**Background**

Fish farms keep the water in small round tanks breathing with splashing aerators that use far more electricity than the water itself needs. Farmers want a small floating aerator that is moored in the tank, brings oxygen-poor water up to the surface, keeps a current going and runs unattended day and night.

**Goals**

- Turn over a 20 m³ tank twice an hour in normal running: at least 40 m³/h.
- Draw the water from at least 150 mm below the surface.
- Run on 24 V DC and take no more than 23 W.
- Let the farmer set the speed from the shore, and report a fault there.
- Survive a jam or a strike by a 2 kg fish, and restart without help.
- Float with its deck above water at full speed, and stay afloat if its outside is holed.
- Allow the drive to be changed at the farm with hand tools.

**Constraints**

- Volume: 100 a year. Middle price: running cost sells it, but purchase cost still counts.
- Size: inside an 800 mm circle, and no more than 250 mm below the surface, because some tanks are shallow.
- Mass: 3 kg at most, so that one person can lift it over the tank wall.
- Loads: a 50 N knock on any moving part in the water, and a 30 N snatch on a mooring line.
- Environment: outdoors and wet, 0 to 45 °C, in fresh or brackish water. Electrical parts to IP65.
- Mooring: three light lines from the tank wall. They also have to stop the unit from turning.
- Supply: an isolated shore supply with a 5 mm cable and an M12 A-coded four-way plug to IEC 61076-2-101. The cable must not be pulled at its plug.

---

### Moving water without lifting it

Throwing 40 m³/h only 0.2 m into the air takes 0.011 m³/s × 9,810 N/m³ × 0.2 m = 22 W before any loss. That rules out a splashing wheel at 23 W. A slow impeller under water only has to set the water moving.

I choose 250 mm across, with its middle 180 mm down. Less the hub, that is 0.047 m², so 55 m³/h passes at 0.33 m/s and carries under 1 W of kinetic power. Three blades pitched 40° would advance 0.67 m/s at 90 rpm without slip, taken 85 mm out at the middle of the paddle, so 55 m³/h allows for half of that. I estimate 0.5 N m and 10 W there. Torque rises with the square of speed, so 120 rpm needs 0.9 N m, or 11 W at the shaft. With losses in motor, gears and electronics I allow 23 W. Thrust is taken as 12 N, downward on the float.

### Three arms instead of a disc

A round float that fills the 800 mm circle covers 0.5 m². At 38 mm thick, its foam (60 kg/m³) weighs about 1.1 kg, and its two 1 mm skins together weigh as much again. Gearmotor, plates and impeller add about 1 kg, which breaks the 3 kg limit. The disc would also roof over the rising water.

Three arms, 125 mm wide and 340 mm long from the centre, cover about 0.12 m². A disc of that area is only 390 mm across and has half the righting stiffness. The arms give about 0.4 N m per degree and leave open water between them, though the hub still covers the impeller.

The float is a foam core between two vacuum-formed ASA skins. At 100 a year, forming tools are affordable where injection moulds of this size are not. The deck's skirt laps over the hull with 1.2 mm of adhesive along the arms and 2.4 mm at their tips, because formed skins vary. The core is 3.9 litres of closed-cell foam. It alone exceeds the 2.2 kg of mass plus 1.2 kg of thrust, so a holed skin cannot sink the unit.

Foam holds no thread. Four PVC hard points are therefore bonded through it, from the hull's floor to the deck.

### Keeping the motor out of the water

A motor beside the impeller would need no long shaft, but its seal would work under water day and night. I put the drive above the deck and run an 8 mm shaft of 316 stainless down through a flooded well. The lip seal then sits over 30 mm above still water and meets only splash, with a rubber slinger beneath it.

Two aluminium plates, 172 mm across, stand 43 mm apart on three posts. The gearbox stands between them in a box-section sleeve, and the motor rises through the upper plate. Standing the whole gearmotor on one plate would put its top 86 mm up and need a dome of about 90 mm inside radius. This way 71 mm is enough. The gearbox's output is 8 mm off the motor's axis, so sleeve and motor stand off centre while the shaft stays central.

Plates, posts and shaft parts are milled or turned from stock. The ASA dome is vacuum-formed.

### Torque, and what happens in a dead stop

The bought 20 W brushless motor gives 0.053 N m. Direct drive would fall short by a factor of 17. A 30:1 spur gearbox brings 3,600 rpm down to 120. I rate the drive at 1 N m continuous against the 0.9 needed, and limit it electronically to 1.5.

The jam decides the coupling. The 65 g rotor, 22 mm across, has about 3.9 × 10⁻⁶ kg m², which the gearing multiplies by 900 to 0.0035. With only the steel shaft to twist, at about 140 N m/rad, a dead stop from 120 rpm gives 0.9 + 12.6 × √(140 × 0.0035) = 9.7 N m. The gearbox stands 3 N m for a moment. A rubber disc of about 5 N m/rad brings the peak to 0.9 + 12.6 × √(5 × 0.0035) = 2.6 N m. It also takes up the offset between gearbox and shaft.

At 2.6 N m each 3 mm cross pin carries 330 N at either side of the shaft, or 47 MPa in shear.

### Bearings that live in tank water

Ball bearings would need seals under water. Two acetal bushes run in the water instead, at the ends of a PVC tube that also shrouds the shaft. Flutes in the bushes and ports in the tube let water through and grit out. The coupling's hub runs on the upper bush's flange: 12 N on about 100 mm² is 0.12 MPa.

A 50 N knock at a blade's tip bends the 40 × 8 mm polypropylene root with 98 mm of lever: 4,900 N mm over 427 mm³ is 12 MPa. The same knock puts 6.25 N m into the shaft, about 130 MPa. The impeller's pin sits 37 mm deep in its hub, away from that bending. Blades are cut from sheet, heat-formed and welded to a turned hub, which needs no mould.

### Closing the dome with three screws

A solid O-ring would bow a thin brim between three screws, so the ring is hollow silicone. The dome screws tighten on spigots at the posts' tops. The brim is held only by rubber washers, squeezed from 3 to 2.3 mm, and cannot be crushed by a heavy hand.

### Lines, cable and electronics

The lines tie to the posts, 81 mm from the centre. At the 1.5 N m limit they need at least 1.5 / (3 × 0.081) = 6 N each, and the unit turns until they have that lever. A 30 N snatch 19 mm up a 10 mm post gives 6 MPa.

The cable runs in clips along one arm and is tied to a post, so a pull ends there. Its angled plug enters a socket under the upper plate. The 56 × 40 mm driver board lies flat beside the motor. It limits current pulse by pulse, coasts after a strike, restarts softly and backs off if the start fails.

### Assembly and service

1. Hull, core, hard points and deck are bonded over the well, which centres them. The shaft tube, bushes, base disc and studs follow.
2. Coupling and shaft are joined on the bench and hung from the gearbox on the lower plate.
3. This drops into the float. The shaft centres the head, so the plate's holes are 7 mm for M6 bolts.
4. Motor, upper plate with its board, and dome go on from above. The impeller goes on from below and is pinned from the side.

The motor and board come out from above. To lift the whole head, the impeller's pin must be driven out first.

### Check against the brief

- **Flow, 40 m³/h:** 55 estimated at 90 rpm; to be tested.
- **Intake below 150 mm:** the impeller's middle is 180 mm down and it draws from beneath. No duct keeps surface water from coming back round the blades, so to be tested.
- **24 V, 23 W:** 23 W estimated at top speed, with no margin; to be tested. An overload at the 1.5 N m limit would exceed it until the drive slowed down. The controller must therefore cap the mean supply current at 23 / 24 = 0.96 A, so that an overload costs speed instead. That cap isn't in the program yet, which only slows the drive after 2 s over 1.1 A in the winding.
- **Speed setting and fault report:** two cores are provided; firmware to be tested.
- **Jam, fish and restart:** 2.6 N m against 3 by calculation, as long as the motor's torque does not climb during the stop. Rubber stiffness, current cut-off and restart to be tested.
- **Deck above water:** about 9 mm at full speed by calculation, when level and with the clutch's 0.1 kg aboard. A heel of 1.5° already wets an arm's tip, so to be tested under the lines' pull.
- **Afloat when holed:** met, 3.9 litres of foam against 3.4 kg, or 3.5 kg with a clutch of 0.1 kg at most. The cage adds nothing here, because polypropylene floats.
- **Drive changed with hand tools:** met; the gearbox also needs a punch for the impeller's pin.
- **800 mm circle:** met, about 690 mm.
- **250 mm depth:** met without the cage, about 220 mm at full speed; with it, to be measured.
- **3 kg:** met, 2.2 kg estimated, and 2.2 + 0.1 + 0.4 = 2.7 kg with the clutch and a cage of 0.4 kg at most. Foam of 150 kg/m³ would add 3.9 × 0.09 = 0.35 kg and break the limit, so I hold it to 60.
- **50 N knock:** missed. A knock up or down is met by calculation, with 12 MPa at the blade's root against about 0.8 × 30 = 24 for welded polypropylene, and 130 MPa in the shaft against about 205 at yield, but one along the blade's path is 6.25 N m, more than the gearbox's 3 N m unless the motor gives way. I can't count on that, so a clutch between gearbox and shaft must slip above the 1.5 N m limit and below 3 N m. Its kind and its room have to be worked out, as only 7.5 mm is free between drive yoke and slinger, and its slip torque is to be tested wet and worn.
- **30 N snatch:** met by calculation, 6 MPa in the post against about 240 at yield.
- **0 to 45 °C:** to be tested; about 12 W of loss has to leave a closed head in the sun.
- **Fresh or brackish water:** to be tested; the stainless shaft has crevices at its pins and bores.
- **IP65:** to be tested.
- **Unattended day and night:** not shown; the wear life of bushes, lip seal and gears has to be worked out and proved in a long run.
- **Mooring:** the line forces are small; the angle at which the unit settles is to be tested.
- **Shore plug and cable pull:** plug met; the cable tie holds by its grip alone, so the pull is to be tested.
- **Middle price:** not costed.

Two weak spots have to go. The impeller has no guard ring, only rounded blades, and can strike or catch a hand under the float when it restarts. Safety for hands is missed: the impeller needs a removable polypropylene cage that keeps fingers out, within the 250 − 220 = 30 mm of depth left; the cost in flow and freeboard is to be tested. Its openings have to be worked out from their distance to the blades, and so does its hold on the float, whose hard points stand only 45 mm from the centre while the blades reach 125 mm. The other weak spot is the gears: without the clutch, only the rubber disc protects them in the first instant of a jam.

A third stays open: the stainless shaft has no anode. If its crevices corrode in the brackish test, it needs one, or a shaft of duplex steel. I accept the last: the skirt stands 2.5 to 3.7 mm proud of the hull and will collect dirt.

To the buyer: the model that follows still lacks the cage, the clutch and the cap on supply current. All three hold up its release, the cage for the sake of hands and the other two because your brief asks for them.

design.py (build123d, millimetres) builds the pieces and their assembly, and ends with product, the parts list, where each made piece names the folder of its shop programs. Its other words: bodies: what moves as one, the first standing still; joins: how the copies of a body hold; joints: a tree, each at 0 in the pose drawn; couples: gears, screws, belts and cables; cables: drawn only; order: each copy with the way it comes from, and how far; show: about six seconds of the product at work; stands: false if it is held, hung or bolted down; in_place: wound, tied or threaded where it sits; yearly: how many are made in a year; spec: the ratings, loads, sizes and flows of such a product; drives: what moves each axis; unit: two parts of one bought reducer or screw; tolerances: datums, sizes and fits that matter, by piece. Part 1 of 2:

FILE: design.py
"""Floating aquaculture tank robot: a moored, current-making aerator.

A three-arm foam float carries a sealed head. Under the dome a brushless gearmotor turns a slow
impeller 180 mm under water, which lifts oxygen-poor water to the surface.
"""

import math

from build123d import *


# ---- Float
ARM_ANGLES = (90, 210, 330)
TIP_R = 340
ARM_W = 125  # also the side of the hexagonal hub
HUB_APOTHEM = ARM_W / 2 / math.tan(math.radians(30))
FLOAT_H = 38
FREEBOARD = 20
DECK_T = 0.9  # formed from 1 mm sheet
SKIRT_H = 5.5  # the deck's edge is turned down over the hull
DECK_DRAFT, DECK_EDGE_R = 3, 2
LAP_GAP, TIP_GAP = 1.2, 2.4  # adhesive between skirt and hull, along the arms and at their tips: each formed skin may be 0.5% out
RIM_GAP = 0.2  # the hull's rim is bedded in that adhesive under the deck
HULL_H, HULL_INSET, HULL_TIP_R = FLOAT_H - DECK_T - RIM_GAP, DECK_T + LAP_GAP, TIP_R - TIP_GAP + LAP_GAP
HULL_WALL = 1  # formed from 2 mm sheet; a floor up to 1.8 thick only lifts the deck in its lap and dishes the coupling's disc
HULL_DRAFT = 1.5
CORNER_R = 4
GLUE_LINE = 0.15  # under and over the core
CORE_H = FLOAT_H - DECK_T - HULL_WALL - 2 * GLUE_LINE
CORE_INSET = HULL_INSET + 4.5  # leaves 2.5 or more inside the hull's wall, which foaming adhesive fills
CORE_CHAMFER = 2.5
CORE_CORNER_R = 6
HARD_POINT_H = CORE_H + 2 * GLUE_LINE  # it stands on the hull's floor, and the stud clamps the deck on it
HARD_POINT_D, HARD_POINT_THREAD, HARD_POINT_DRILL = 16, 16, 20
BOND_PLAY = 0.2

# ---- Hub well, shaft tube and bushes
WELL_D, WELL_BORE, WELL_RIM = 68, 64, 4
WELL_FLANGE_D, WELL_FLANGE_T, WELL_FLOOR = 80, 3, 3
WELL_BOSS_D, WELL_BOSS_H = 30, 10
WELL_H = FLOAT_H + WELL_RIM
DRAIN_D, DRAIN_PCD, DRAINS = 6, 46, 3
TUBE_D, TUBE_BORE, TUBE_PLAY = 20, 14, 0.1
TUBE_FLANGE_D, TUBE_FLANGE_T = 26, 3
PORT_D, PORT_AT = 5, (17, 47, 77)  # water ports across the tube, from its lower end, where it bends least
BUSH_L, BUSH_FLANGE_D, BUSH_FLANGE_T, BUSH_PRESS = 12, 18, 2.5, 0.1
FLUTES, FLUTE_W, FLUTE_DEPTH = 3, 2, 1.2  # water ways along each bush's bore and across its flange
END_PLAY = 1.5  # between the impeller's hub and the lower bush

# ---- Base disc and studs
DRIVE_TURN = -27  # the studs' square and the sleeve, seen from above
DISC_D, DISC_T, DISC_EAR_D, DISC_BLEND = 78, 2, 18, 4
STUD_PCD, STUDS, STUD_AF, STUD_L = 90, 4, 10, 21
STUD_SHANK, STUD_THREAD, STUD_DRILL = 16, 12, 16
STUD_HOLE = 7  # the head floats on the studs until the shaft has centred it
RELIEF_W, RELIEF_D = 2, 4.6  # of the M6 end

# ---- Head
PLATE_D, PLATE_T, EDGE = 172, 3, 0.4
POST_D, POST_L, POST_PCD, POSTS = 10, 43, 162, 3
POST_START = 30 - DRIVE_TURN
POST_THREAD, POST_DRILL, TOP_THREAD, TOP_DRILL, DOME_SCREW_L = 12, 15, 13, 16, 10
OFFSET = 8  # from the impeller's axis to the motor's
SLEEVE_W, SLEEVE_R, SLEEVE_WALL = 48, 6, 2
SLOT_GAP, SLOT_DEPTH = 0.5, 1.2  # the sleeve's foot stands in a slot of the lower plate, filled with sealant
BEAD_W, BEAD_EDGE = 2.5, 0.3  # the sealant's fillet round that foot
SEAT_IN, SEAT_OUT, SEAT_DEPTH = 0.2, 1.4, 1  # the gasket's seat in the upper plate reaches so far past the sleeve's wall
GASKET_T, GASKET_FITTED = 3, 2
SLEEVE_L = SLOT_DEPTH + POST_L + SEAT_DEPTH - GASKET_FITTED
WINDOW_D = 42  # the motor passes the upper plate
DOME_R, DOME_WALL = 73, 1.8
DOME_FILLET = 1.5  # tight, so that the formed brim is flat over the O-ring
BRIM_SEAT_D, BRIM_SEAT_T = 11, 1.5  # the brim is spot-faced to this thickness under each washer
RUBBER_WASHER_BORE, RUBBER_WASHER_D, RUBBER_WASHER_T = 6, 10, 3  # it grips the spigot and holds the brim down
RUBBER_WASHER_FITTED = 2.3  # 75 N against the O-ring's 20; it still presses with the stack 0.5 out
SPIGOT_D, SPIGOT_HOLE, SPIGOT_EDGE = 6.5, 6.8, 0.1  # on each post: it locates plate and dome, and bears the dome screw
SPIGOT_L, SPIGOT_LEAD_IN = PLATE_T + BRIM_SEAT_T + RUBBER_WASHER_FITTED, 0.3
ORING_BORE, ORING_CORD, ORING_HOLLOW = 148, 2.5, 1.5  # hollow, so that three screws close it all round
GROOVE_W, GROOVE_DEPTH = 3, 1.8
ORING_PCD = ORING_BORE + ORING_CORD
INLET_AT, INLET_HOLE, INLET_THREAD, INLET_PITCH, INLET_L = (-35, 47), 12.2, 12, 1, 10  # M12 panel socket to IEC 61076-2-101
INLET_RING, INLET_FLANGE_T, INLET_NOSE = 13, 4, 9
ELBOW_DROP, ELBOW_REACH, ELBOW_TURN = 25, 30, 30  # the outlet of its angled plug
VENT_AT, VENT_HOLE, VENT_THREAD, VENT_PITCH, VENT_L = (38, 40), 6.2, 6, 0.75, 7  # M6 x 0.75 vent
VENT_RING = 6.5
FACE_CORD, FACE_GROOVE_W, FACE_GROOVE_DEPTH = 1, 1.3, 0.75  # face O-rings of vent and socket

# ---- Gearmotor, 42 mm frame
RATIO = 30
FRAME_W, FRAME_R, GEARBOX_L, MOTOR_L = 42, 4, 40, 46
PILOT_D, PILOT_L, FACE_HOLES, FACE_THREAD = 18, 2.5, 32, 11
OUTPUT_L, OUTPUT_FLAT, OUTPUT_FLAT_L = 32, 7, 18
BEARING_D, BEARING_W, BEARING_AT = 16, 5, (0, 7)  # 688
WHEEL_D, WHEEL_AT, WHEEL_W = 20, 13, 7
PINION_D, PINION_AT, PINION_L = 8, 20.2, 12
MOTOR_D, MOTOR_FLANGE_T, MOTOR_PILOT_D, MOTOR_HOLES, MOTOR_THREAD = 41, 3, 22, 34, 8
MOTOR_CLEAR = 3.6  # the motor's screws also hold the upper plate down on its flange
ROTOR_D, ROTOR_AT, ROTOR_L, SPINDLE_D, SPINDLE_FLAT = 22, 9, 26, 5, 4.5
LEAD_AT = [(4, 7), (4, -7)]  # phase and Hall leads on the motor's tail

# ---- Shaft line
SHAFT_D, SHAFT_PLAY, SHAFT_L, PIN_AT = 8, 0.15, 204, 6.5  # a pin hole at each end
FLOOR_GAP = 0.5  # between each end of the shaft and the floor of its bore, so that the pin holes can line up
SEAL_D, SEAL_W = 16, 5  # lip seal 8 x 16 x 5
BOSS_D, BOSS_L, BOSS_PLAY, BOSS_HEAD_D, BOSS_HEAD_T = 22, 7, 0.06, 24, 1.3
BOSS_SEAT_D, BOSS_SEAT_DEPTH = 24.5, 1.5
BOSS_NECK = PLATE_T - BOSS_SEAT_DEPTH
BOSS_WEB_D, BOSS_SEAL_DEPTH = 10, 5.5
SLINGER_D, SLINGER_T, SLINGER_BORE = 24, 1.5, 7.3
PIN_D, IMPELLER_PIN_L = 3, 40  # solid grooved pins, 3.2 over their ridges, in drilled holes

# ---- Rubber disc coupling
YOKE_D, YOKE_L, YOKE_FLOOR, YOKE_DRAIN = 16, 13, 1.5, 6
YOKE_ARM_W, YOKE_ARM_T, YOKE_BLEND = 11, 4, 5
YOKE_HOLE_AT = YOKE_FLOOR + FLOOR_GAP + PIN_AT
PEG_D, PEG_H, PEG_PCD = 7, 4, 36  # two on each yoke: they bush the rubber's holes and set its squeeze
PEG_WASHER_D, PEG_WASHER_T = 12, 1  # ISO 7093
RUBBER_D, RUBBER_BORE, RUBBER_T = 46, 26, 5  # EPDM 50 Shore A: 5 N m a radian, 12 N a millimetre of offset and 2 N a millimetre along the shaft
RUBBER_EYE_D, RUBBER_HOLE, RUBBER_BLEND = 18, 6.8, 3
SET_SCREW_L = 5  # it ends flush

# ---- Impeller
IMPELLER_R, IMPELLER_DEPTH, BLADES = 125, 180, 3
BLADE_START = 10  # from the pin, which so passes between the blades' slots
BLADE_ANGLES = [BLADE_START + 360 * k / BLADES for k in range(BLADES)]
BLADE_T, BLADE_W, BLADE_PITCH, CAMBER_R = 8, 80, 40, 150
TANG_W, TANG_START, TANG_END = 40, 13, 28  # 50 N at a tip is 12 MPa at the root
HUB_D, HUB_L, HUB_CHAMFER = 54, 42, 2
NOSE_D, NOSE_TIP_D, NOSE_L = 22, 14, 9
SLOT_PLAY = 0.4

# ---- Driver board
BOARD_L, BOARD_W, BOARD_T, BOARD_R = 56, 40, 1.6, 3
BOARD_HOLES, BOARD_HOLE_D, BOARD_X = (48, 32), 3.2, -36.5
SPACER_D, SPACER_L, SPACER_THREAD = 4.2, 10, 4  # blind, so that no hole passes the plate
# place on the board, turn, length, width, height, height with its plug
SUPPLY_PORT = ((22, 0), 90, 15.8, 8.5, 9.4, 16.5)  # JST VH, 4 ways
SUPPLY_PIN_D, SUPPLY_PITCH, SUPPLY_PIN_OFF = 1.7, 3.96, 0.55
PHASE_PORT = ((3, -15.5), 0, 9.9, 5.75, 7, 9.8)  # JST XH, 3 ways
HALL_PORT = ((-12, -16), 0, 11.9, 4.5, 6, 8)  # JST PH, 5 ways

# ---- Cable and mooring
CABLE_D, LEAD_D, LINE_D = 5, 3, 1.5
CLIP_AT, CLIP_DROP, CLIP_OUT = (135, 215, 295), 11, 4  # along the right arm's rear edge
LINE_TIE, CABLE_TIE = 19, 9  # above the lower plate
TIE_W, TIE_T = 3.6, 1.1

# ---- Threads: tap drill, clearance hole
TAP_DRILL = {4: 3.3, 6: 5}
CLEAR = {4: 4.5, 6: 6.6}
LEAD_IN = 0.5
SEALING_WASHER_T = 1

# ---- Heights above the impeller's nose
DECK_Z = 230
KEEL_Z = DECK_Z - FLOAT_H
WATER_Z = DECK_Z - FREEBOARD
CORE_Z = KEEL_Z + HULL_WALL + GLUE_LINE
TUBE_Z = KEEL_Z + WELL_FLOOR
STUD_Z = DECK_Z + DISC_T
LOWER_Z = STUD_Z + STUD_L
FACE_Z = LOWER_Z + PLATE_T
UPPER_Z = FACE_Z + POST_L
BRIM_Z = UPPER_Z + PLATE_T
MOTOR_Z = FACE_Z + GEARBOX_L
BOARD_Z = UPPER_Z + SPACER_L
SLINGER_Z = LOWER_Z - BOSS_L - 2 * SLINGER_T
DRIVE_YOKE_Z = FACE_Z - OUTPUT_L - YOKE_FLOOR
COUPLING_Z = TUBE_Z + TUBE_FLANGE_T + BUSH_FLANGE_T + YOKE_L
PAD_H = (DRIVE_YOKE_Z - COUPLING_Z - PEG_H) / 2  # under each peg: it holds the rubber clear of the yoke
RUBBER_Z = COUPLING_Z + PAD_H - (RUBBER_T - PEG_H) / 2
SHAFT_Z = COUPLING_Z - YOKE_FLOOR - FLOOR_GAP - SHAFT_L
BLADE_Z = WATER_Z - IMPELLER_DEPTH
HUB_DEPTH = BLADE_Z + HUB_L / 2 - SHAFT_Z + FLOOR_GAP
HUB_PIN_AT = SHAFT_Z + PIN_AT - BLADE_Z
TUBE_L = TUBE_Z - (BLADE_Z + HUB_L / 2 + END_PLAY + BUSH_FLANGE_T)

UP = (Align.CENTER, Align.CENTER, Align.MIN)
DOWN = (Align.CENTER, Align.CENTER, Align.MAX)
OUT_AND_DOWN = (Align.MIN, Align.CENTER, Align.MAX)


def turned(x, y, angle):
    a = math.radians(angle)
    return x * math.cos(a) - y * math.sin(a), x * math.sin(a) + y * math.cos(a)


def circle_of(pcd, count, start=0):
    return [turned(pcd / 2, 0, start + 360 * k / count) for k in range(count)]


def square_of(length, width, x=0):
    return [(x + i * length / 2, j * width / 2) for i, j in ((1, 1), (-1, 1), (-1, -1), (1, -1))]


STUD_PLACES = circle_of(STUD_PCD, STUDS)
HARD_POINT_PLACES = circle_of(STUD_PCD, STUDS, DRIVE_TURN)
POST_PLACES = circle_of(POST_PCD, POSTS, POST_START)
FACE_PLACES = square_of(FACE_HOLES, FACE_HOLES, OFFSET)
MOTOR_PLACES = square_of(MOTOR_HOLES, MOTOR_HOLES, OFFSET)
PEG_PLACES = circle_of(PEG_PCD, 2)
EYE_PLACES = circle_of(PEG_PCD, 2 * len(PEG_PLACES))
SPACER_PLACES = square_of(*BOARD_HOLES[::-1], BOARD_X)


# ---- Sketches

def star(inset=0, corner=0, tip=TIP_R):
    """The float's outline: three square-ended arms on a hexagon."""
    arm = ((HUB_APOTHEM, -1), (tip, -1), (tip, 1), (HUB_APOTHEM, 1))
    with BuildSketch() as outline:
        Polygon(*[turned(r, side * ARM_W / 2, a) for a in ARM_ANGLES for r, side in arm], align=None)
        if inset:
            offset(amount=-inset, kind=Kind.INTERSECTION)
        if corner:
            fillet(outline.vertices(), corner)
    return outline.sketch


def sleeve_band(inward=0, outward=0, x=0, z=0):
    """The section of the sleeve's wall, widened by so much on each side."""
    with BuildSketch(Plane.XY.offset(z)) as band:
        with Locations((x, 0)):
            for grow, mode in ((outward, Mode.ADD), (-SLEEVE_WALL - inward, Mode.SUBTRACT)):
                RectangleRounded(SLEEVE_W + 2 * grow, SLEEVE_W + 2 * grow, SLEEVE_R + grow, mode=mode)
    return band.sketch


def half_section(*points):
    """Radius and height of each corner of a turned shape."""
    with BuildSketch(Plane.XZ) as section:
        Polygon(*points, align=None)
    return section.sketch


def tapped_hole(size, thread, drill, mouth, way):
    """Half section of a blind tapped hole with its countersink and drill point; way is 1 if it runs upward."""
    core = TAP_DRILL[size] / 2
    steps = [(0, 0), (size / 2 + 0.2, 0), (size / 2, 0.2), (size / 2, thread), (core, thread), (core, drill), (0, drill + 0.6 * core)]
    return half_section(*[(r, mouth + way * depth) for r, depth in steps])


def rims(part, *levels):
    """The circular edges of a turned piece at these (diameter, height) pairs."""
    circles = part.edges().filter_by(GeomType.CIRCLE)
    return [e for e in circles for d, z in levels if abs(2 * e.radius - d) < 1e-4 and abs(e.arc_center.Z - z) < 1e-4]


# ---- Float

def hull_body(height=HULL_H):
    """The hull's outside; the deck's skirt goes over it with room to spare."""
    with BuildPart() as body:
        extrude(star(HULL_INSET, tip=HULL_TIP_R), height)
        draft(body.faces().filter_by(Axis.Z, reverse=True), Plane.XY.offset(HULL_H), -HULL_DRAFT)
        fillet(body.edges().filter_by(lambda e: e.center().Z < height - 1), CORNER_R)
    return body.part


def make_hull():
    """Bottom and edge skin in one piece."""
    outside = hull_body()
    with BuildPart() as hull:
        add(outside)
        offset(amount=-HULL_WALL, openings=hull.faces().sort_by(Axis.Z)[-1])
        Hole((WELL_D + BOND_PLAY) / 2)
    return hull.part


def make_float_core():
    """Solid closed-cell foam: it cannot flood, and the hard points in it set the deck's height."""
    with BuildPart() as core:
        extrude(star(CORE_INSET, CORE_CORNER_R, HULL_TIP_R), CORE_H)
        chamfer(core.edges().group_by(Axis.Z)[0], CORE_CHAMFER)
        Hole((WELL_D + BOND_PLAY) / 2)
        with Locations(*HARD_POINT_PLACES):
            Hole((HARD_POINT_D + BOND_PLAY) / 2)
    return core.part


def deck_body(inset=0, depth=SKIRT_H):
    """The deck's outside under z = 0, or what lies so far inside it."""
    with BuildPart() as body:
        extrude(star(inset).moved(Location((0, 0, -depth))), depth - inset)
        draft(body.faces().filter_by(Axis.Z, reverse=True), Plane.XY, DECK_DRAFT)
        fillet(body.edges().filter_by(lambda e: abs((e % 0).Z) > 0.9), CORNER_R - inset)
        fillet(body.edges().group_by(Axis.Z)[-1], DECK_EDGE_R - inset)
    return body.part


def make_deck():
    """A shallow lid. The hub well centres it and the hard points clock it; its skirt only covers the hull's rim."""
    outside, room = deck_body(), deck_body(DECK_T, SKIRT_H + 1)
    with BuildPart() as deck:
        add(outside)
        add(room, mode=Mode.SUBTRACT)
        Hole((WELL_D + BOND_PLAY) / 2)
        with Locations(*HARD_POINT_PLACES):
            Hole(CLEAR[6] / 2)
    return deck.part


def make_hard_point():
    with BuildPart() as point:
        Cylinder(HARD_POINT_D / 2, HARD_POINT_H, align=UP)
        chamfer(point.edges().filter_by(GeomType.CIRCLE), LEAD_IN)
        revolve(tapped_hole(6, HARD_POINT_THREAD, HARD_POINT_DRILL, HARD_POINT_H, -1), mode=Mode.SUBTRACT)
    return point.part


def make_hub_well():
    """A free-flooding cup through the hub: it centres hull, core and deck, seals the core, gives the coupling room and carries the shaft tube. Its drains let it flush."""
    foot = -WELL_FLANGE_T - WELL_BOSS_H
    with BuildPart() as well:
        Cylinder(WELL_D / 2, WELL_H, align=UP)
        Cylinder(WELL_FLANGE_D / 2, WELL_FLANGE_T, align=DOWN)
        Cylinder(WELL_BOSS_D / 2, -foot, align=DOWN)
        with Locations((0, 0, WELL_H)):
            CounterBoreHole(TUBE_D / 2, WELL_BORE / 2, WELL_H - WELL_FLOOR)
        chamfer(rims(well, (WELL_D, WELL_H), (WELL_BORE, WELL_H), (TUBE_D, WELL_FLOOR), (WELL_BOSS_D, foot), (WELL_FLANGE_D, -WELL_FLANGE_T)), LEAD_IN)
        with Locations(*circle_of(DRAIN_PCD, DRAINS)):
            Hole(DRAIN_D / 2)
    return well.part


def make_shaft_tube():
    """It shrouds the shaft down to the impeller. Its ports feed both bushes, and let it drain and be rinsed."""
    with BuildPart() as tube:
        Cylinder(TUBE_FLANGE_D / 2, TUBE_FLANGE_T, align=UP)
        Cylinder((TUBE_D - TUBE_PLAY) / 2, TUBE_L, align=DOWN)
        Hole(TUBE_BORE / 2)
        chamfer(rims(tube, (TUBE_D - TUBE_PLAY, -TUBE_L), (TUBE_FLANGE_D, TUBE_FLANGE_T)), LEAD_IN)
        with Locations(*[Plane.YZ.shift_origin((0, 0, z - TUBE_L)) for z in PORT_AT]):
            Hole(PORT_D / 2)
    return tube.part


def make_bush():
    """Water-lubricated plain bearing; its flutes carry water in and grit out. The upper one's flange bears the thrust, the lower one's a knock from below."""
    with BuildPart() as bush:
        Cylinder(BUSH_FLANGE_D / 2, BUSH_FLANGE_T, align=UP)
        Cylinder((TUBE_BORE + BUSH_PRESS) / 2, BUSH_L, align=DOWN)
        Hole(SHAFT_D / 2)
        chamfer(rims(bush, (TUBE_BORE + BUSH_PRESS, -BUSH_L), (SHAFT_D, -BUSH_L), (SHAFT_D, BUSH_FLANGE_T)), LEAD_IN)
        with Locations((0, 0, BUSH_FLANGE_T)), PolarLocations(0, FLUTES):
            Box(SHAFT_D / 2 + FLUTE_DEPTH, FLUTE_W, BUSH_FLANGE_T + BUSH_L, align=OUT_AND_DOWN, mode=Mode.SUBTRACT)
            Box(BUSH_FLANGE_D, FLUTE_W, FLUTE_DEPTH, align=OUT_AND_DOWN, mode=Mode.SUBTRACT)
    return bush.part


def disc_outline():
    with BuildSketch() as outline:
        Circle(DISC_D / 2)
        with Locations(*STUD_PLACES):
            Circle(DISC_EAR_D / 2)
        fillet(outline.vertices().filter_by(lambda v: abs(math.hypot(v.X, v.Y) - DISC_D / 2) < 0.01), DISC_BLEND)
    return outline.sketch


def make_base_disc():
    """Spreads the studs' load over the deck."""
    with BuildPart() as disc:
        extrude(disc_outline(), DISC_T)
        Hole((WELL_D + 2 * BOND_PLAY) / 2)
        with Locations(*STUD_PLACES):
            Hole(CLEAR[6] / 2)
    return disc.part


def threaded_end(tip, shoulder):
    """Half section of an M6 end with its chamfer and relief."""
    return half_section((0, tip), (2.3, tip), (3, tip + 0.7), (3, shoulder - RELIEF_W), (RELIEF_D / 2, shoulder - RELIEF_W), (RELIEF_D / 2, shoulder), (0, shoulder))


def make_stud():
    with BuildPart() as stud:
        with BuildSketch():
            RegularPolygon(STUD_AF / 2, 6, major_radius=False)
        extrude(amount=STUD_L)
        revolve(threaded_end(-STUD_SHANK, 0))
        revolve(tapped_hole(6, STUD_THREAD, STUD_DRILL, STUD_L, -1), mode=Mode.SUBTRACT)
    return stud.part


# ---- Head

def make_lower_plate():
    with BuildPart() as plate:
        Cylinder(PLATE_D / 2, PLATE_T, align=UP)
        chamfer(rims(plate, (PLATE_D, PLATE_T)), EDGE)
        extrude(sleeve_band(SLOT_GAP, SLOT_GAP, OFFSET, PLATE_T), -SLOT_DEPTH, mode=Mode.SUBTRACT)
        chamfer(plate.faces().filter_by(Axis.Z).group_by(Axis.Z)[-1].sort_by(SortBy.AREA)[-1].inner_wires()[0].edges(), LEAD_IN)
        with Locations((0, 0, PLATE_T)):
            CounterBoreHole(BOSS_D / 2, BOSS_SEAT_D / 2, BOSS_SEAT_DEPTH)
        with Locations(*STUD_PLACES):
            Hole(STUD_HOLE / 2)
        with Locations(*POST_PLACES, *FACE_PLACES):
            Hole(CLEAR[4] / 2)
    return plate.part


def make_seal_boss():
    """One stepped bore centres the gearbox's pilot and the lip seal under it; its head is shut in between plate and gearbox."""
    top = BOSS_NECK + BOSS_HEAD_T
    with BuildPart() as boss:
        with Locations((0, 0, BOSS_NECK)):
            Cylinder(BOSS_HEAD_D / 2, BOSS_HEAD_T, align=UP)
            Cylinder((BOSS_D - BOSS_PLAY) / 2, BOSS_NECK + BOSS_L, align=DOWN)
        with Locations((0, 0, top)):
            CounterBoreHole(BOSS_WEB_D / 2, PILOT_D / 2, top)
        Cylinder(SEAL_D / 2, BOSS_SEAL_DEPTH, align=DOWN, mode=Mode.SUBTRACT)
        chamfer(rims(boss, (PILOT_D, top), (SEAL_D, 0), (BOSS_D - BOSS_PLAY, -BOSS_L)), EDGE)
    return boss.part


def make_sleeve():
    with BuildPart() as sleeve:
        extrude(sleeve_band(), SLEEVE_L)
    return sleeve.part


def make_sleeve_gasket():
    """Self-adhesive closed-cell EPDM sponge, drawn unsqueezed."""
    with BuildPart() as gasket:
        extrude(sleeve_band(SEAT_IN - BOND_PLAY / 2, SEAT_OUT - BOND_PLAY / 2), GASKET_T)
    return gasket.part


def make_post():
    """The dome screw is tightened on the spigot's end, so that the brim bears only the rubber washer and the O-ring."""
    top = POST_L + SPIGOT_L
    with BuildPart() as post:
        Cylinder(POST_D / 2, POST_L, align=UP)
        Cylinder(SPIGOT_D / 2, top, align=UP)
        chamfer(rims(post, (POST_D, 0), (POST_D, POST_L)), EDGE)
        chamfer(rims(post, (SPIGOT_D, top)), SPIGOT_EDGE)
        revolve(tapped_hole(4, POST_THREAD, POST_DRILL, 0, 1), mode=Mode.SUBTRACT)
        revolve(tapped_hole(4, TOP_THREAD, TOP_DRILL, top, -1), mode=Mode.SUBTRACT)
    return post.part


def make_upper_plate():
    with BuildPart() as plate:
        Cylinder(PLATE_D / 2, PLATE_T, align=UP)
        chamfer(rims(plate, (PLATE_D, 0)), EDGE)
        with Locations((OFFSET, 0)):
            Hole(WINDOW_D / 2)
        extrude(sleeve_band(SEAT_IN, SEAT_OUT, OFFSET), SEAT_DEPTH, mode=Mode.SUBTRACT)
        with BuildSketch(Plane.XY.offset(PLATE_T)):
            Circle((ORING_PCD + GROOVE_W) / 2)
            Circle((ORING_PCD - GROOVE_W) / 2, mode=Mode.SUBTRACT)
        extrude(amount=-GROOVE_DEPTH, mode=Mode.SUBTRACT)
        with Locations(*POST_PLACES):
            Hole(SPIGOT_HOLE / 2)
        chamfer(rims(plate, (SPIGOT_HOLE, 0)), SPIGOT_LEAD_IN)
        with Locations(*MOTOR_PLACES):
            Hole(MOTOR_CLEAR / 2)
        with Locations(*SPACER_PLACES):
            Hole(SPACER_D / 2)
        with Locations(INLET_AT):
            Hole(INLET_HOLE / 2)
        with Locations(VENT_AT):
            Hole(VENT_HOLE / 2)
    return plate.part


def dome_body(radius, base, blend, brim_d, foot):
    """A sphere's cap on a disc that reaches from foot to base."""
    with BuildPart() as body:
        Sphere(radius)
        split(bisect_by=Plane.XY.offset(base))
        with Locations((0, 0, foot)):
            Cylinder(brim_d / 2, base - foot, align=UP)
        fillet(rims(body, (2 * math.sqrt(radius**2 - base**2), base)), blend)
    return body.part


def dome_room(brim_d=PLATE_D + 10):
    return dome_body(DOME_R - DOME_WALL, 0, DOME_FILLET + DOME_WALL, brim_d, -10)


def make_dome():
    outside, room = dome_body(DOME_R, DOME_WALL, DOME_FILLET, PLATE_D, -1), dome_room()
    with BuildPart() as dome:
        add(outside)
        add(room, mode=Mode.SUBTRACT)
        with Locations(*[(x, y, DOME_WALL) for x, y in POST_PLACES]):
            CounterBoreHole(SPIGOT_HOLE / 2, BRIM_SEAT_D / 2, DOME_WALL - BRIM_SEAT_T)
    return dome.part


def make_driver_board():
    with BuildPart() as board:
        with BuildSketch():
            RectangleRounded(BOARD_L, BOARD_W, BOARD_R)
            with Locations(*square_of(*BOARD_HOLES)):
                Circle(BOARD_HOLE_D / 2, mode=Mode.SUBTRACT)
            with Locations((SUPPLY_PORT[0][0] + SUPPLY_PIN_OFF, SUPPLY_PORT[0][1])), GridLocations(0, SUPPLY_PITCH, 1, 4):
                Circle(SUPPLY_PIN_D / 2, mode=Mode.SUBTRACT)
        extrude(amount=BOARD_T)
    return board.part


# ---- Shaft line and impeller

def make_slinger():
    with BuildPart() as slinger:
        Cylinder(SLINGER_D / 2, SLINGER_T, align=UP)
        Hole(SLINGER_BORE / 2)
    return slinger.part


def yoke_outline():
    with BuildSketch() as outline:
        Circle(YOKE_D / 2)
        SlotCenterToCenter(PEG_PCD, YOKE_ARM_W)
        fillet(outline.vertices().filter_by(lambda v: abs(math.hypot(v.X, v.Y) - YOKE_D / 2) < 0.01), YOKE_BLEND)
    return outline.sketch


def yoke_body():
    """A hub with two arms along x, and a tapped peg on a pad under each. The floor of its bore stops a shaft that is pushed in."""
    with BuildPart() as yoke:
        extrude(yoke_outline(), YOKE_ARM_T)
        Cylinder(YOKE_D / 2, YOKE_L, align=UP)
        with Locations((0, 0, YOKE_L)):
            CounterBoreHole(YOKE_DRAIN / 2, SHAFT_D / 2, YOKE_L - YOKE_FLOOR)
        with Locations(*PEG_PLACES):
            Cylinder(YOKE_ARM_W / 2, PAD_H, align=DOWN)
            Cylinder(PEG_D / 2, PAD_H + PEG_H, align=DOWN)
            Hole(2)
        chamfer(rims(yoke, (YOKE_D, YOKE_L), (SHAFT_D, YOKE_L), (PEG_D, -PAD_H - PEG_H)), EDGE)
    return yoke.part


def make_drive_yoke():
    """The coupling's upper half, with a set screw on the gearbox's flat. It carries torque only."""
    body = yoke_body()
    with BuildPart() as yoke:
        add(body)
        with Locations(Plane.XZ.shift_origin((0, 0, YOKE_HOLE_AT))):
            Cylinder(2, YOKE_D, align=UP, mode=Mode.SUBTRACT)
    return yoke.part


def make_coupling():
    """The lower half, pinned to the shaft. Its hub runs on the upper bush's flange."""
    body = yoke_body()
    with BuildPart() as coupling:
        add(body)
        with Locations(Plane.XZ.shift_origin((0, 0, YOKE_HOLE_AT))):
            Hole(PIN_D / 2)
    return coupling.part


def rubber_outline():
    """A ring with four eyes."""
    with BuildSketch() as outline:
        Circle(RUBBER_D / 2)
        Circle(RUBBER_BORE / 2, mode=Mode.SUBTRACT)
        with Locations(*EYE_PLACES):
            Circle(RUBBER_EYE_D / 2)
        fillet(outline.vertices().filter_by(lambda v: min(abs(v.X), abs(v.Y)) > 1), RUBBER_BLEND)
    return outline.sketch


def make_coupling_disc():
    """Each eye is clamped on a peg, between pad and washer. The links between them take up the yokes' offset and cushion a jam; drawn unsqueezed."""
    with BuildPart() as disc:
        extrude(rubber_outline(), RUBBER_T)
        with Locations(*EYE_PLACES):
            Hole(RUBBER_HOLE / 2)
    return disc.part


def make_shaft():
    """Both ends are alike."""
    with BuildPart() as shaft:
        Cylinder((SHAFT_D - SHAFT_PLAY) / 2, SHAFT_L, align=UP)
        chamfer(shaft.edges().filter_by(GeomType.CIRCLE), LEAD_IN)
        with Locations(*[Plane.YZ.shift_origin((0, 0, z)) for z in (PIN_AT, SHAFT_L - PIN_AT)]):
            Hole(PIN_D / 2)
    return shaft.part


def camber(chord):
    """A point of the blade's middle line in the hub's slot, seen from outside."""
    return turned(chord, CAMBER_R - math.sqrt(CAMBER_R**2 - chord**2), BLADE_PITCH)


def make_impeller_hub():
    """Its blind bore goes on one way only. The pin lies at the bore's foot, where the shaft no longer bends; the nose is what meets the floor."""
    with BuildPart() as hub:
        Cylinder(HUB_D / 2, HUB_L)
        chamfer(hub.edges().filter_by(GeomType.CIRCLE), HUB_CHAMFER)
        with Locations((0, 0, -HUB_L / 2)):
            Cone(NOSE_TIP_D / 2, NOSE_D / 2, NOSE_L, align=DOWN)
        with Locations((0, 0, HUB_L / 2)):
            Hole(SHAFT_D / 2, HUB_DEPTH)
        chamfer(rims(hub, (SHAFT_D, HUB_L / 2)), LEAD_IN)
        with Locations(Plane.YZ.shift_origin((0, 0, HUB_PIN_AT))):
            Hole(PIN_D / 2)
        with BuildSketch(*[Plane.YZ.rotated((0, 0, angle)).offset(TANG_START) for angle in BLADE_ANGLES]):
            with BuildLine(mode=Mode.PRIVATE) as middle:
                ThreePointArc(camber(-TANG_W / 2), camber(0), camber(TANG_W / 2))
            SlotArc(middle.edge(), BLADE_T + SLOT_PLAY)
        extrude(amount=HUB_D, mode=Mode.SUBTRACT)
    return hub.part


def blade_outline():
    """A tang that flares into a round paddle."""
    centre, radius = IMPELLER_R - BLADE_W / 2, BLADE_W / 2
    run = centre - TANG_END
    flare = math.atan2(-TANG_W / 2, run) + math.asin(radius / math.hypot(run, TANG_W / 2))
    x, y = centre - radius * math.sin(flare), radius * math.cos(flare)
    with BuildSketch() as outline:
        with BuildLine():
            Polyline((x, y), (TANG_END, TANG_W / 2), (TANG_START, TANG_W / 2), (TANG_START, -TANG_W / 2), (TANG_END, -TANG_W / 2), (x, -y))
            ThreePointArc((x, -y), (IMPELLER_R, 0), (x, y))
        make_face()
    return outline.sketch


def make_impeller_blade():
    """Cambered, hollow side up; it lies along x."""
    with BuildLine(Plane.YZ) as bow:
        CenterArc((0, CAMBER_R), CAMBER_R, 250, 40)
    with BuildPart() as prism:
        extrude(blade_outline(), BLADE_W, both=True)
    middle = Face.extrude(bow.edge(), (2 * IMPELLER_R, 0, 0)) & prism.part
    with BuildPart() as blade:
        thicken(middle, BLADE_T / 2, both=True)
    return blade.part


# ---- Bought: the gearmotor

def make_gearbox_housing():
    with BuildPart() as housing:
        with BuildSketch():
            with Locations((OFFSET, 0)):
                RectangleRounded(FRAME_W, FRAME_W, FRAME_R)
        extrude(amount=GEARBOX_L)
        Cylinder(PILOT_D / 2 - 0.02, PILOT_L, align=DOWN)
        Cylinder(SHAFT_D / 2 + 0.1, PILOT_L, align=DOWN, mode=Mode.SUBTRACT)
        Cylinder(BEARING_D / 2, WHEEL_AT, align=UP, mode=Mode.SUBTRACT)
        with Locations((0, 0, WHEEL_AT - 0.5)):
            Cylinder(WHEEL_D / 2 + 0.5, WHEEL_W + 1, align=UP, mode=Mode.SUBTRACT)
        with Locations((OFFSET, 0, GEARBOX_L)):
            Cylinder(PINION_D / 2 + 0.3, GEARBOX_L - PINION_AT + 0.5, align=DOWN, mode=Mode.SUBTRACT)
            Cylinder(MOTOR_PILOT_D / 2, PILOT_L, align=DOWN, mode=Mode.SUBTRACT)
        with Locations(*[(x, y, GEARBOX_L) for x, y in MOTOR_PLACES]):
            Cylinder(1.5, MOTOR_THREAD, align=DOWN, mode=Mode.SUBTRACT)
        with Locations(*FACE_PLACES):
            Cylinder(2, FACE_THREAD, align=UP, mode=Mode.SUBTRACT)
    return housing.part


def make_gearbox_bearing():
    with BuildPart() as bearing:
        Cylinder(BEARING_D / 2, BEARING_W, align=UP)
        Hole(SHAFT_D / 2 + 0.02)
    return bearing.part


def make_gearbox_output():
    with BuildPart() as output:
        Cylinder(SHAFT_D / 2 - 0.01, OUTPUT_L, align=DOWN)
        chamfer(output.edges().sort_by(Axis.Z)[0], LEAD_IN)
        Cylinder(SHAFT_D / 2 - 0.01, WHEEL_AT, align=UP)
        with Locations((0, 0, WHEEL_AT)):
            Cylinder(WHEEL_D / 2, WHEEL_W, align=UP)
        with Locations((OUTPUT_FLAT, 0, -OUTPUT_L)):
            Box(SHAFT_D, SHAFT_D, OUTPUT_FLAT_L, align=UP, mode=Mode.SUBTRACT)
    return output.part


def make_gearbox_pinion():
    """Its D-bore takes the flat of the motor's spindle."""
    with BuildPart() as pinion:
        Cylinder(PINION_D / 2, PINION_L, align=UP)
        Hole(SPINDLE_D / 2 + 0.015)
        with Locations((SPINDLE_FLAT - SPINDLE_D / 2 + 0.515, 0)):
            Box(1, SPINDLE_D - 1, PINION_L, align=UP)
    return pinion.part


def make_motor_stator():
    with BuildPart() as stator:
        with BuildSketch():
            RectangleRounded(FRAME_W, FRAME_W, FRAME_R)
            with Locations(*square_of(MOTOR_HOLES, MOTOR_HOLES)):
                Circle(1.7, mode=Mode.SUBTRACT)
        extrude(amount=MOTOR_FLANGE_T)
        Cylinder(MOTOR_D / 2, MOTOR_L, align=UP)
        chamfer(stator.edges().sort_by(Axis.Z)[-1], 2)
        Cylinder(MOTOR_PILOT_D / 2 - 0.02, PILOT_L - 0.5, align=DOWN)
        with Locations((0, 0, MOTOR_L - 4)):
            Cylinder(SPINDLE_D / 2 + 0.03, MOTOR_L, align=DOWN, mode=Mode.SUBTRACT)
        with Locations((0, 0, ROTOR_AT - 0.5)):
            Cylinder(ROTOR_D / 2 + 0.5, ROTOR_L + 1, align=UP, mode=Mode.SUBTRACT)
        with Locations(*[(x - OFFSET, y, MOTOR_L) for x, y in LEAD_AT]):
            Cylinder(LEAD_D, 2, align=UP)
    return stator.part


def make_motor_rotor():
    with BuildPart() as rotor:
        Cylinder(SPINDLE_D / 2, MOTOR_L - 5, align=UP)
        Cylinder(SPINDLE_D / 2, GEARBOX_L - PINION_AT, align=DOWN)
        with Locations((0, 0, ROTOR_AT)):
            Cylinder(ROTOR_D / 2, ROTOR_L, align=UP)
        with Locations((SPINDLE_FLAT, 0, PINION_AT - GEARBOX_L)):
            Box(SPINDLE_D, SPINDLE_D, PINION_L, align=UP, mode=Mode.SUBTRACT)
    return rotor.part


# ---- Bought: seals, fittings and plugs

def make_lip_seal():
    bore, rim = SHAFT_D / 2, SEAL_D / 2
    with BuildPart() as seal:
        revolve(half_section((rim, 0), (rim, SEAL_W), (bore + 0.8, SEAL_W), (bore, 1.2), (bore + 1.4, 0.4), (bore + 1.8, SEAL_W - 1.2), (rim - 1.2, SEAL_W - 1.2), (rim - 1.2, 0)))
    return seal.part


def make_sealant_bead():
    """It fills the slot outside the sleeve, and is wiped to a fillet that sheds splash."""
    with BuildPart() as bead:
        extrude(sleeve_band(-SLEEVE_WALL, BEAD_W), BEAD_W)
        chamfer(bead.faces().sort_by(Axis.Z)[-1].outer_wire().edges(), BEAD_W - BEAD_EDGE)
        extrude(sleeve_band(-SLEEVE_WALL, SLOT_GAP), -SLOT_DEPTH)
    return bead.part


def make_dome_o_ring():
    with BuildPart() as ring:
        Torus(ORING_PCD / 2, ORING_CORD / 2)
        Torus(ORING_PCD / 2, ORING_HOLLOW / 2, mode=Mode.SUBTRACT)
    return ring.part


def hexagon(af, z=0):
    with BuildSketch(Plane.XY.offset(z)) as flats:
        RegularPolygon(af / 2, 6, major_radius=False)
    return flats.sketch


def face_groove(ring):
    with BuildSketch() as groove:
        Circle(ring / 2 + FACE_GROOVE_W)
        Circle(ring / 2, mode=Mode.SUBTRACT)
    return groove.sketch


def make_shore_socket():
    """Its flange seals on z = 0, and its keyed nose takes the plug."""
    with BuildPart() as socket:
        extrude(hexagon(17), INLET_FLANGE_T)
        extrude(face_groove(INLET_RING), FACE_GROOVE_DEPTH, mode=Mode.SUBTRACT)
        Cylinder(INLET_THREAD / 2, INLET_L, align=DOWN)
        with Locations((0, 0, INLET_FLANGE_T)):
            Cylinder(INLET_THREAD / 2, INLET_NOSE, align=UP)
            Cylinder(4.2, INLET_NOSE, align=UP, mode=Mode.SUBTRACT)
        with Locations((4, 0, INLET_FLANGE_T)):
            Box(1.6, 1.2, INLET_NOSE, align=UP)
    return socket.part


def make_shore_plug():
    """Moulded on the cable, which leaves along x. Its coupling nut is drawn as one with it"""
    mouth = INLET_FLANGE_T + 1
    with BuildPart() as plug:
        revolve(half_section((0, mouth), (4.1, mouth), (4.1, INLET_FLANGE_T + INLET_NOSE), (INLET_THREAD / 2 + 0.05, INLET_FLANGE_T + INLET_NOSE), (INLET_THREAD / 2 + 0.05, mouth),
                             (7.5, mouth), (7.5, mouth + 11), (6.5, mouth + 11), (6.5, ELBOW_DROP + 4), (4.5, ELBOW_DROP + 6), (0, ELBOW_DROP + 6)))
        with Locations((4, 0, INLET_FLANGE_T)):
            Box(1.8, 1.4, INLET_NOSE, align=UP, mode=Mode.SUBTRACT)
        with Locations(Plane.YZ.shift_origin((0, 0, ELBOW_DROP))):
            Cone(5, 3.5, ELBOW_REACH, align=UP)
    return plug.part


def make_thin_nut(size, af):
    with BuildPart() as nut:
        extrude(hexagon(af), size / 2)
        Hole(size / 2)
    return nut.part


def make_membrane_vent():
    with BuildPart() as vent:
        extrude(hexagon(10), 4.5)
        extrude(face_groove(VENT_RING), FACE_GROOVE_DEPTH, mode=Mode.SUBTRACT)
        Cylinder(VENT_THREAD / 2, VENT_L, align=DOWN)
        Cylinder(1.5, VENT_L, align=DOWN, mode=Mode.SUBTRACT)
    return vent.part


def make_face_o_ring(bore):
    with BuildPart() as ring:
        Torus((bore + FACE_CORD) / 2, FACE_CORD / 2)
    return ring.part


def make_cable_tie():
    """Drawn tight round a post at the origin and the cable beside it on x."""
    span, slope = (POST_D + CABLE_D) / 2, math.degrees(math.acos((POST_D - CABLE_D) / (POST_D + CABLE_D)))
    with BuildPart() as tie:
        with BuildSketch():
            for grow, mode in ((TIE_T, Mode.ADD), (0, Mode.SUBTRACT)):
                (x, y), (u, v) = turned(POST_D / 2 + grow, 0, slope), turned(CABLE_D / 2 + grow, 0, slope)
                with BuildLine():
                    ThreePointArc((x, y), (-POST_D / 2 - grow, 0), (x, -y))
                    Line((x, -y), (span + u, -v))
                    ThreePointArc((span + u, -v), (span + CABLE_D / 2 + grow, 0), (span + u, v))
                    Line((span + u, v), (x, y))
                make_face(mode=mode)
            with Locations((0, POST_D / 2 + 2.5)):
                Rectangle(5, 4)
        extrude(amount=TIE_W / 2, both=True)
    return tie.part


def make_cable_clip():
    """Its foot lies on z = 0, and the cable runs along x."""
    with BuildPart() as clip:
        Box(20, 9, 1, align=UP)
        with Locations(Plane.YZ.shift_origin((0, 0, CLIP_OUT))):
            Cylinder(CABLE_D / 2 + 1.2, 8)
            Hole(CABLE_D / 2 + 0.1)
        with Locations((0, 0, CLIP_OUT)):
            Box(8, CABLE_D - 2, CABLE_D, align=UP, mode=Mode.SUBTRACT)
    return clip.part


def make_socket(port):
    length, width, height = port[2:5]
    with BuildPart() as socket:
        Box(length, width, height, align=UP)
        with Locations((0, 0, 2)):
            Box(length - 1.2, width - 1.2, height, align=UP, mode=Mode.SUBTRACT)
        with Locations((0, -width / 2, 2)):
            Box(length / 2, 2, height, align=UP, mode=Mode.SUBTRACT)
    return socket.part


def make_plug(port):
    """The rib keys it in the socket's slot."""
    length, width, height, mated = port[2:]
    with BuildPart() as plug:
        with Locations((0, 0, 2)):
            Box(length - 1.3, width - 1.3, mated - 2, align=UP)
        with Locations((0, 0.5 - width / 2, 2)):
            Box(length / 2 - 0.1, 1, mated - 2, align=UP)
    return plug.part


# ---- Bought: A4 fasteners

def make_pan_screw(size, length, head_d, head_h):
    with BuildPart() as screw:
        Cylinder(head_d / 2, head_h, align=UP)
        fillet(screw.edges().sort_by(Axis.Z)[-1], 0.55 * head_h)
        Cylinder(size / 2, length, align=DOWN)
        chamfer(screw.edges().sort_by(Axis.Z)[0], 0.12 * size)
        with Locations((0, 0, head_h)):
            Box(size, 0.2 * size, 0.6 * head_h, align=DOWN, mode=Mode.SUBTRACT)
            Box(0.2 * size, size, 0.6 * head_h, align=DOWN, mode=Mode.SUBTRACT)
    return screw.part


def make_dome_screw():
    with BuildPart() as screw:
        Cylinder(4.7, 0.8, align=UP)
        Cylinder(3.7, 2.2, align=UP)
        fillet(screw.edges().sort_by(Axis.Z)[-1], 1.3)
        Cylinder(2, DOME_SCREW_L, align=DOWN)
        chamfer(screw.edges().sort_by(Axis.Z)[0], LEAD_IN)
        extrude(hexagon(2.5, 2.2), -1.5, mode=Mode.SUBTRACT)
    return screw.part


def make_plate_bolt():
    with BuildPart() as bolt:
        extrude(hexagon(10), 4)
        revolve(half_section((0, 0), (5, 0), (6, 0.8), (6, 3.2), (5, 4), (0, 4)), mode=Mode.INTERSECT)
        Cylinder(3, 12, align=DOWN)
        chamfer(bolt.edges().sort_by(Axis.Z)[0], 0.6)
    return bolt.part


def make_set_screw(length):
    with BuildPart() as screw:
        Cylinder(2, length, align=DOWN)
        chamfer(screw.edges().sort_by(Axis.Z)[0], 0.45)
        extrude(hexagon(2), -2, mode=Mode.SUBTRACT)
    return screw.part


def make_grooved_pin(length):
    with BuildPart() as pin:
        Cylinder(PIN_D / 2, length)
        chamfer(pin.edges().filter_by(GeomType.CIRCLE), 0.3)
    return pin.part


def make_washer(bore, outside, thickness):
    with BuildPart() as washer:
        Cylinder(outside / 2, thickness, align=UP)
        Hole(bore / 2)
    return washer.part


def make_board_spacer():
    with BuildPart() as spacer:
        Cylinder(SPACER_D / 2, SPACER_L, align=UP)
        with Locations((0, 0, SPACER_L)):
            Hole(1.5, SPACER_THREAD + 2)
    return spacer.part


# ---- Places

HEAD = Rot(0, 0, DRIVE_TURN)
SHAFT_TURN = 8
SHAFT = Rot(0, 0, SHAFT_TURN)
FLIP, ACROSS = Rot(180, 0, 0), Rot(0, 90, 0)
DRIVE_YOKE = SHAFT * Pos(0, 0, DRIVE_YOKE_Z)
COUPLING = SHAFT * Pos(0, 0, COUPLING_Z) * Rot(0, 0, 90) * FLIP
PEG_ENDS = [half * Pos(x, y, -PAD_H - PEG_H) * FLIP for half in (DRIVE_YOKE, COUPLING) for x, y in PEG_PLACES]
FLAT = SHAFT * Rot(0, 0, -90)  # the gearbox's flat and its set screw
INLET = HEAD * Pos(*INLET_AT, UPPER_Z) * Rot(0, 0, ELBOW_TURN) * FLIP
BOARD = HEAD * Pos(BOARD_X, 0, BOARD_Z) * Rot(0, 0, 90)
RIGHT_ARM = Rot(0, 0, ARM_ANGLES[2])
HUB_EDGE = Rot(0, 0, ARM_ANGLES[2] + 60)
CLIP_Z = DECK_Z - CLIP_DROP
CLIP_Y = ARM_W / 2 - HULL_INSET - (CLIP_DROP - FLOAT_H + HULL_H) * math.tan(math.radians(HULL_DRAFT))


def on_board(port):
    return BOARD * Pos(*port[0], BOARD_T) * Rot(0, 0, port[1])


if __name__ == "__main__":
    hard_point, bush, stud, post = make_hard_point(), make_bush(), make_stud(), make_post()
    blade, bearing, clip, spacer = make_impeller_blade(), make_gearbox_bearing(), make_cable_clip(), make_board_spacer()
    m4_screw, motor_screw, board_screw = make_pan_screw(4, 12, 8, 3.1), make_pan_screw(3, 12, 5.6, 2.4), make_pan_screw(3, 5, 5.6, 2.4)
    bolt, dome_screw = make_plate_bolt(), make_dome_screw()

    sealing_washer, coupling_washer = make_washer(4.6, 9, SEALING_WASHER_T), make_washer(4.3, PEG_WASHER_D, PEG_WASHER_T)
    rubber_washer = make_washer(RUBBER_WASHER_BORE, RUBBER_WASHER_D, RUBBER_WASHER_T)
    assembly = Compound(children=[
        Pos(0, 0, KEEL_Z) * make_hull(),  # Hull-1
        Pos(0, 0, CORE_Z) * make_float_core(),  # Float core-1
        *[Pos(x, y, KEEL_Z + HULL_WALL) * hard_point for x, y in HARD_POINT_PLACES],  # Hard point
        Pos(0, 0, DECK_Z) * make_deck(),  # Deck-1
        Pos(0, 0, KEEL_Z) * make_hub_well(),  # Hub well-1
        Pos(0, 0, TUBE_Z) * make_shaft_tube(),  # Shaft tube-1
        Pos(0, 0, TUBE_Z + TUBE_FLANGE_T) * bush,  # Bush-1
        Pos(0, 0, TUBE_Z - TUBE_L) * FLIP * bush,  # Bush-2
        *[RIGHT_ARM * Pos(x, CLIP_Y, CLIP_Z) * Rot(-90 - HULL_DRAFT, 0, 0) * clip for x in CLIP_AT],  # Cable clip
        HEAD * Pos(0, 0, DECK_Z) * make_base_disc(),  # Base disc-1
        *[HEAD * Pos(x, y, STUD_Z) * stud for x, y in STUD_PLACES],  # Stud
        HEAD * Pos(0, 0, LOWER_Z) * make_lower_plate(),  # Lower plate-1
        *[HEAD * Pos(x, y, FACE_Z) * bolt for x, y in STUD_PLACES],  # Plate bolt, thread lock
        Pos(0, 0, LOWER_Z) * make_seal_boss(),  # Seal boss-1
        Pos(0, 0, LOWER_Z - BOSS_SEAL_DEPTH) * make_lip_seal(),  # Lip seal-1
        HEAD * Pos(0, 0, FACE_Z) * make_gearbox_housing(),  # Gearbox housing-1
        *[Pos(0, 0, FACE_Z + z) * bearing for z in BEARING_AT],  # Gearbox ball bearing
        FLAT * Pos(0, 0, FACE_Z) * make_gearbox_output(),  # Gearbox output-1
        HEAD * Pos(OFFSET, 0, FACE_Z + PINION_AT) * make_gearbox_pinion(),  # Gearbox pinion-1
        HEAD * Pos(OFFSET, 0, MOTOR_Z) * make_motor_stator(),  # Motor stator-1
        HEAD * Pos(OFFSET, 0, MOTOR_Z) * make_motor_rotor(),  # Motor rotor-1
        *[HEAD * Pos(x, y, BRIM_Z) * motor_screw for x, y in MOTOR_PLACES],  # Motor screw, thread lock
        *[HEAD * Pos(x, y, LOWER_Z) * FLIP * sealing_washer for x, y in FACE_PLACES],  # Sealing washer
        *[HEAD * Pos(x, y, LOWER_Z - SEALING_WASHER_T) * FLIP * m4_screw for x, y in FACE_PLACES],  # Gearbox screw, thread lock
        *[HEAD * Pos(x, y, FACE_Z) * post for x, y in POST_PLACES],  # Post
        *[HEAD * Pos(x, y, LOWER_Z) * FLIP * m4_screw for x, y in POST_PLACES],  # Post screw, thread lock
        HEAD * Pos(OFFSET, 0, FACE_Z - SLOT_DEPTH) * make_sleeve(),  # Sleeve-1
        HEAD * Pos(OFFSET, 0, FACE_Z) * make_sealant_bead(),  # Sealant bead-1
        HEAD * Pos(OFFSET, 0, UPPER_Z + SEAT_DEPTH - GASKET_T) * make_sleeve_gasket(),  # Sleeve gasket-1
        HEAD * Pos(0, 0, UPPER_Z) * make_upper_plate(),  # Upper plate-1
        INLET * make_shore_socket(),  # Shore socket-1
        INLET * Pos(0, 0, FACE_GROOVE_DEPTH / 2) * make_face_o_ring(INLET_RING),  # Socket O-ring-1
        HEAD * Pos(*INLET_AT, BRIM_Z) * make_thin_nut(INLET_THREAD, 18),  # Socket nut-1
        INLET * make_shore_plug(),  # Shore plug-1
        HUB_EDGE * Pos(POST_PCD / 2, 0, FACE_Z + CABLE_TIE) * make_cable_tie(),  # Cable tie-1
        HEAD * Pos(*VENT_AT, UPPER_Z) * FLIP * make_membrane_vent(),  # Membrane vent-1
        HEAD * Pos(*VENT_AT, UPPER_Z - FACE_GROOVE_DEPTH / 2) * make_face_o_ring(VENT_RING),  # Vent O-ring-1
        HEAD * Pos(*VENT_AT, BRIM_Z) * make_thin_nut(VENT_THREAD, 10),  # Vent nut-1
        *[HEAD * Pos(x, y, UPPER_Z) * spacer for x, y in SPACER_PLACES],  # Board spacer
        BOARD * make_driver_board(),  # Driver board-1
        *[HEAD * Pos(x, y, BOARD_Z + BOARD_T) * board_screw for x, y in SPACER_PLACES],  # Board screw, thread lock
        on_board(SUPPLY_PORT) * make_socket(SUPPLY_PORT),  # Supply socket-1
        on_board(SUPPLY_PORT) * make_plug(SUPPLY_PORT),  # Supply plug-1
        on_board(PHASE_PORT) * make_socket(PHASE_PORT),  # Phase socket-1
        on_board(PHASE_PORT) * make_plug(PHASE_PORT),  # Phase plug-1
        on_board(HALL_PORT) * make_socket(HALL_PORT),  # Hall socket-1
        on_board(HALL_PORT) * make_plug(HALL_PORT),  # Hall plug-1
        Pos(0, 0, BRIM_Z - GROOVE_DEPTH / 2) * make_dome_o_ring(),  # Dome O-ring-1
        HEAD * Pos(0, 0, BRIM_Z) * make_dome(),  # Dome-1
        *[HEAD * Pos(x, y, BRIM_Z + BRIM_SEAT_T - (RUBBER_WASHER_T - RUBBER_WASHER_FITTED) / 2) * rubber_washer for x, y in POST_PLACES],  # Rubber washer
        *[HEAD * Pos(x, y, UPPER_Z + SPIGOT_L) * dome_screw for x, y in POST_PLACES],  # Dome screw
        Pos(0, 0, SLINGER_Z) * make_slinger(),  # Slinger-1
        DRIVE_YOKE * make_drive_yoke(),  # Drive yoke-1
        FLAT * Pos(OUTPUT_FLAT - SHAFT_D / 2 + SET_SCREW_L, 0, DRIVE_YOKE_Z + YOKE_HOLE_AT) * ACROSS * make_set_screw(SET_SCREW_L),  # Set screw, thread lock-1
        *[end * coupling_washer for end in PEG_ENDS],  # Coupling washer
        *[end * Pos(0, 0, PEG_WASHER_T) * m4_screw for end in PEG_ENDS],  # Coupling screw, thread lock
        SHAFT * Pos(0, 0, RUBBER_Z) * make_coupling_disc(),  # Coupling disc-1
        COUPLING * make_coupling(),  # Coupling-1
        SHAFT * Pos(0, 0, COUPLING_Z - YOKE_HOLE_AT) * ACROSS * make_grooved_pin(YOKE_D),  # Cross pin-1
        SHAFT * Pos(0, 0, SHAFT_Z) * make_shaft(),  # Shaft-1
        SHAFT * Pos(0, 0, SHAFT_Z + PIN_AT) * ACROSS * make_grooved_pin(IMPELLER_PIN_L),  # Impeller pin-1
        SHAFT * Pos(0, 0, BLADE_Z) * make_impeller_hub(),  # Impeller hub-1
        *[SHAFT * Pos(0, 0, BLADE_Z) * Rot(0, 0, angle) * Rot(BLADE_PITCH, 0, 0) * blade for angle in BLADE_ANGLES],  # Impeller blade
    ])


# ---- Product

def copies(name, count):
    return [f"{name}-{k + 1}" for k in range(count)]


def made(folder, material, finish, **more):
    return {"folder": folder, "material": material, "finish": finish, **more}


def thread(male, size, pitch, start, end):
    return {"male": male, "d": size, "pitch": pitch, "from": list(start), "to": list(end)}


def way(frame, point, heading):
    """A point that a cable passes, and its direction there."""
    here = (frame * Pos(*point)).position
    return ["float", list(here), list(((frame * Pos(*point) * Pos(*heading)).position - here).normalized())]


def put(*names, side=(0, 0, 1), travel=40):
    return {"put": list(names), "from": list(side), "travel": travel}


def motor_lead(at, port):
    rise, top = MOTOR_Z + MOTOR_L + 2, port[5]
    return [way(HEAD, (*at, rise), (0, 0, 1)), way(on_board(port), (0, 0, rise - BOARD_Z - BOARD_T), (0, 0, -1)), way(on_board(port), (0, 0, top), (0, 0, -1))]


def mooring_line(post, bearing, reach, rise):
    frame, r = HEAD * Pos(*post, FACE_Z + LINE_TIE) * Rot(0, 0, bearing - DRIVE_TURN), (POST_D + LINE_D) / 2
    hitch = [way(frame, (*turned(0, -r, 90 * k), LINE_D * (k / 3 - 1)), (*turned(1, 0, 90 * k), 0.05)) for k in range(4)]
    return [*hitch, *[way(frame, (share * reach, -r, LINE_D / 3 + share * rise), (reach, 0, rise)) for share in (0, 1)]]


WHITE, GLOSS, STAINLESS = "white plastic", "white paint", "stainless steel"
MOTOR = "brushless motor 24 V 20 W 3600 rpm 0.053 N m, 42 mm frame, with Hall sensor encoder"
GEARBOX = "parallel-shaft spur gearbox 30:1, 42 mm frame, 1.5 N m continuous, 3 N m momentary"
SUPPLY_PLUG, PHASE_PLUG, HALL_PLUG = "JST VH connector, 4 ways, 10 A", "JST XH connector, 3 ways, 3 A", "JST PH connector, 5 ways, 2 A"
SHORE_PLUG = "M12 connector, A-coded, 4 ways, 4 A, IP67: panel socket with leads, and angled plug on its cable"
PORTS = ("Supply", "Phase", "Hall")
BELOW, SIDE, FLAT_SIDE = (0, 0, -1), (*turned(-1, 0, SHAFT_TURN), 0), (*turned(0, -1, SHAFT_TURN), 0)
PEG_WASHERS, PEG_SCREWS = copies("Coupling washer", len(PEG_ENDS)), copies("Coupling screw, thread lock", len(PEG_ENDS))
CLIP_LINE = CLIP_Y + CLIP_OUT

product = {
    "name": "Floating aquaculture tank robot (moored aerator buoy)",
    "yearly": 100,
    "stands": False,  # it floats, and three lines hold it in place
    "pieces": {
        "Hull": made("hull", "ASA", WHITE),
        "Float core": made("float_core", "foam", "light blue foam"),  # closed-cell PVC foam
        "Hard point": made("hard_point", "PVC", "grey plastic", threads=[thread(False, 6, 1, (0, 0, HARD_POINT_H), (0, 0, HARD_POINT_H - HARD_POINT_THREAD))]),
        "Deck": made("deck", "ASA", WHITE),
        "Hub well": made("hub_well", "PVC", "#d9cfbe plastic"),
        "Shaft tube": made("shaft_tube", "PVC", "grey plastic"),
        "Bush": made("bush", "acetal (POM)", "black plastic"),
        "Base disc": made("base_disc", "phenolic laminate", "#8c4022 plastic"),
        "Stud": made("stud", "stainless steel 316", STAINLESS, threads=[thread(True, 6, 1, (0, 0, -RELIEF_W), (0, 0, -STUD_SHANK))]),
        "Lower plate": made("lower_plate", "aluminium 6061-T6", GLOSS),
        "Seal boss": made("seal_boss", "aluminium 6061-T6", "anodised aluminium"),
        "Sleeve": made("sleeve", "aluminium 6063-T6", GLOSS),
        "Sleeve gasket": made("sleeve_gasket", "foam", "light grey foam"),  # closed-cell EPDM sponge
        "Post": made("post", "aluminium 6061-T6", GLOSS),
        "Upper plate": made("upper_plate", "aluminium 6061-T6", GLOSS),
        "Dome": made("dome", "ASA", "glossy white plastic"),
        "Driver board": made("driver_board", "FR4", "green"),
        "Slinger": made("slinger", "rubber NBR", "black rubber"),
        "Drive yoke": made("drive_yoke", "stainless steel 316", STAINLESS),
        "Coupling disc": made("coupling_disc", "rubber EPDM", "black rubber"),
        "Coupling": made("coupling", "stainless steel 316", STAINLESS),
        "Shaft": made("shaft", "stainless steel 316", STAINLESS),
        "Impeller hub": made("impeller_hub", "PP", "dark grey plastic"),
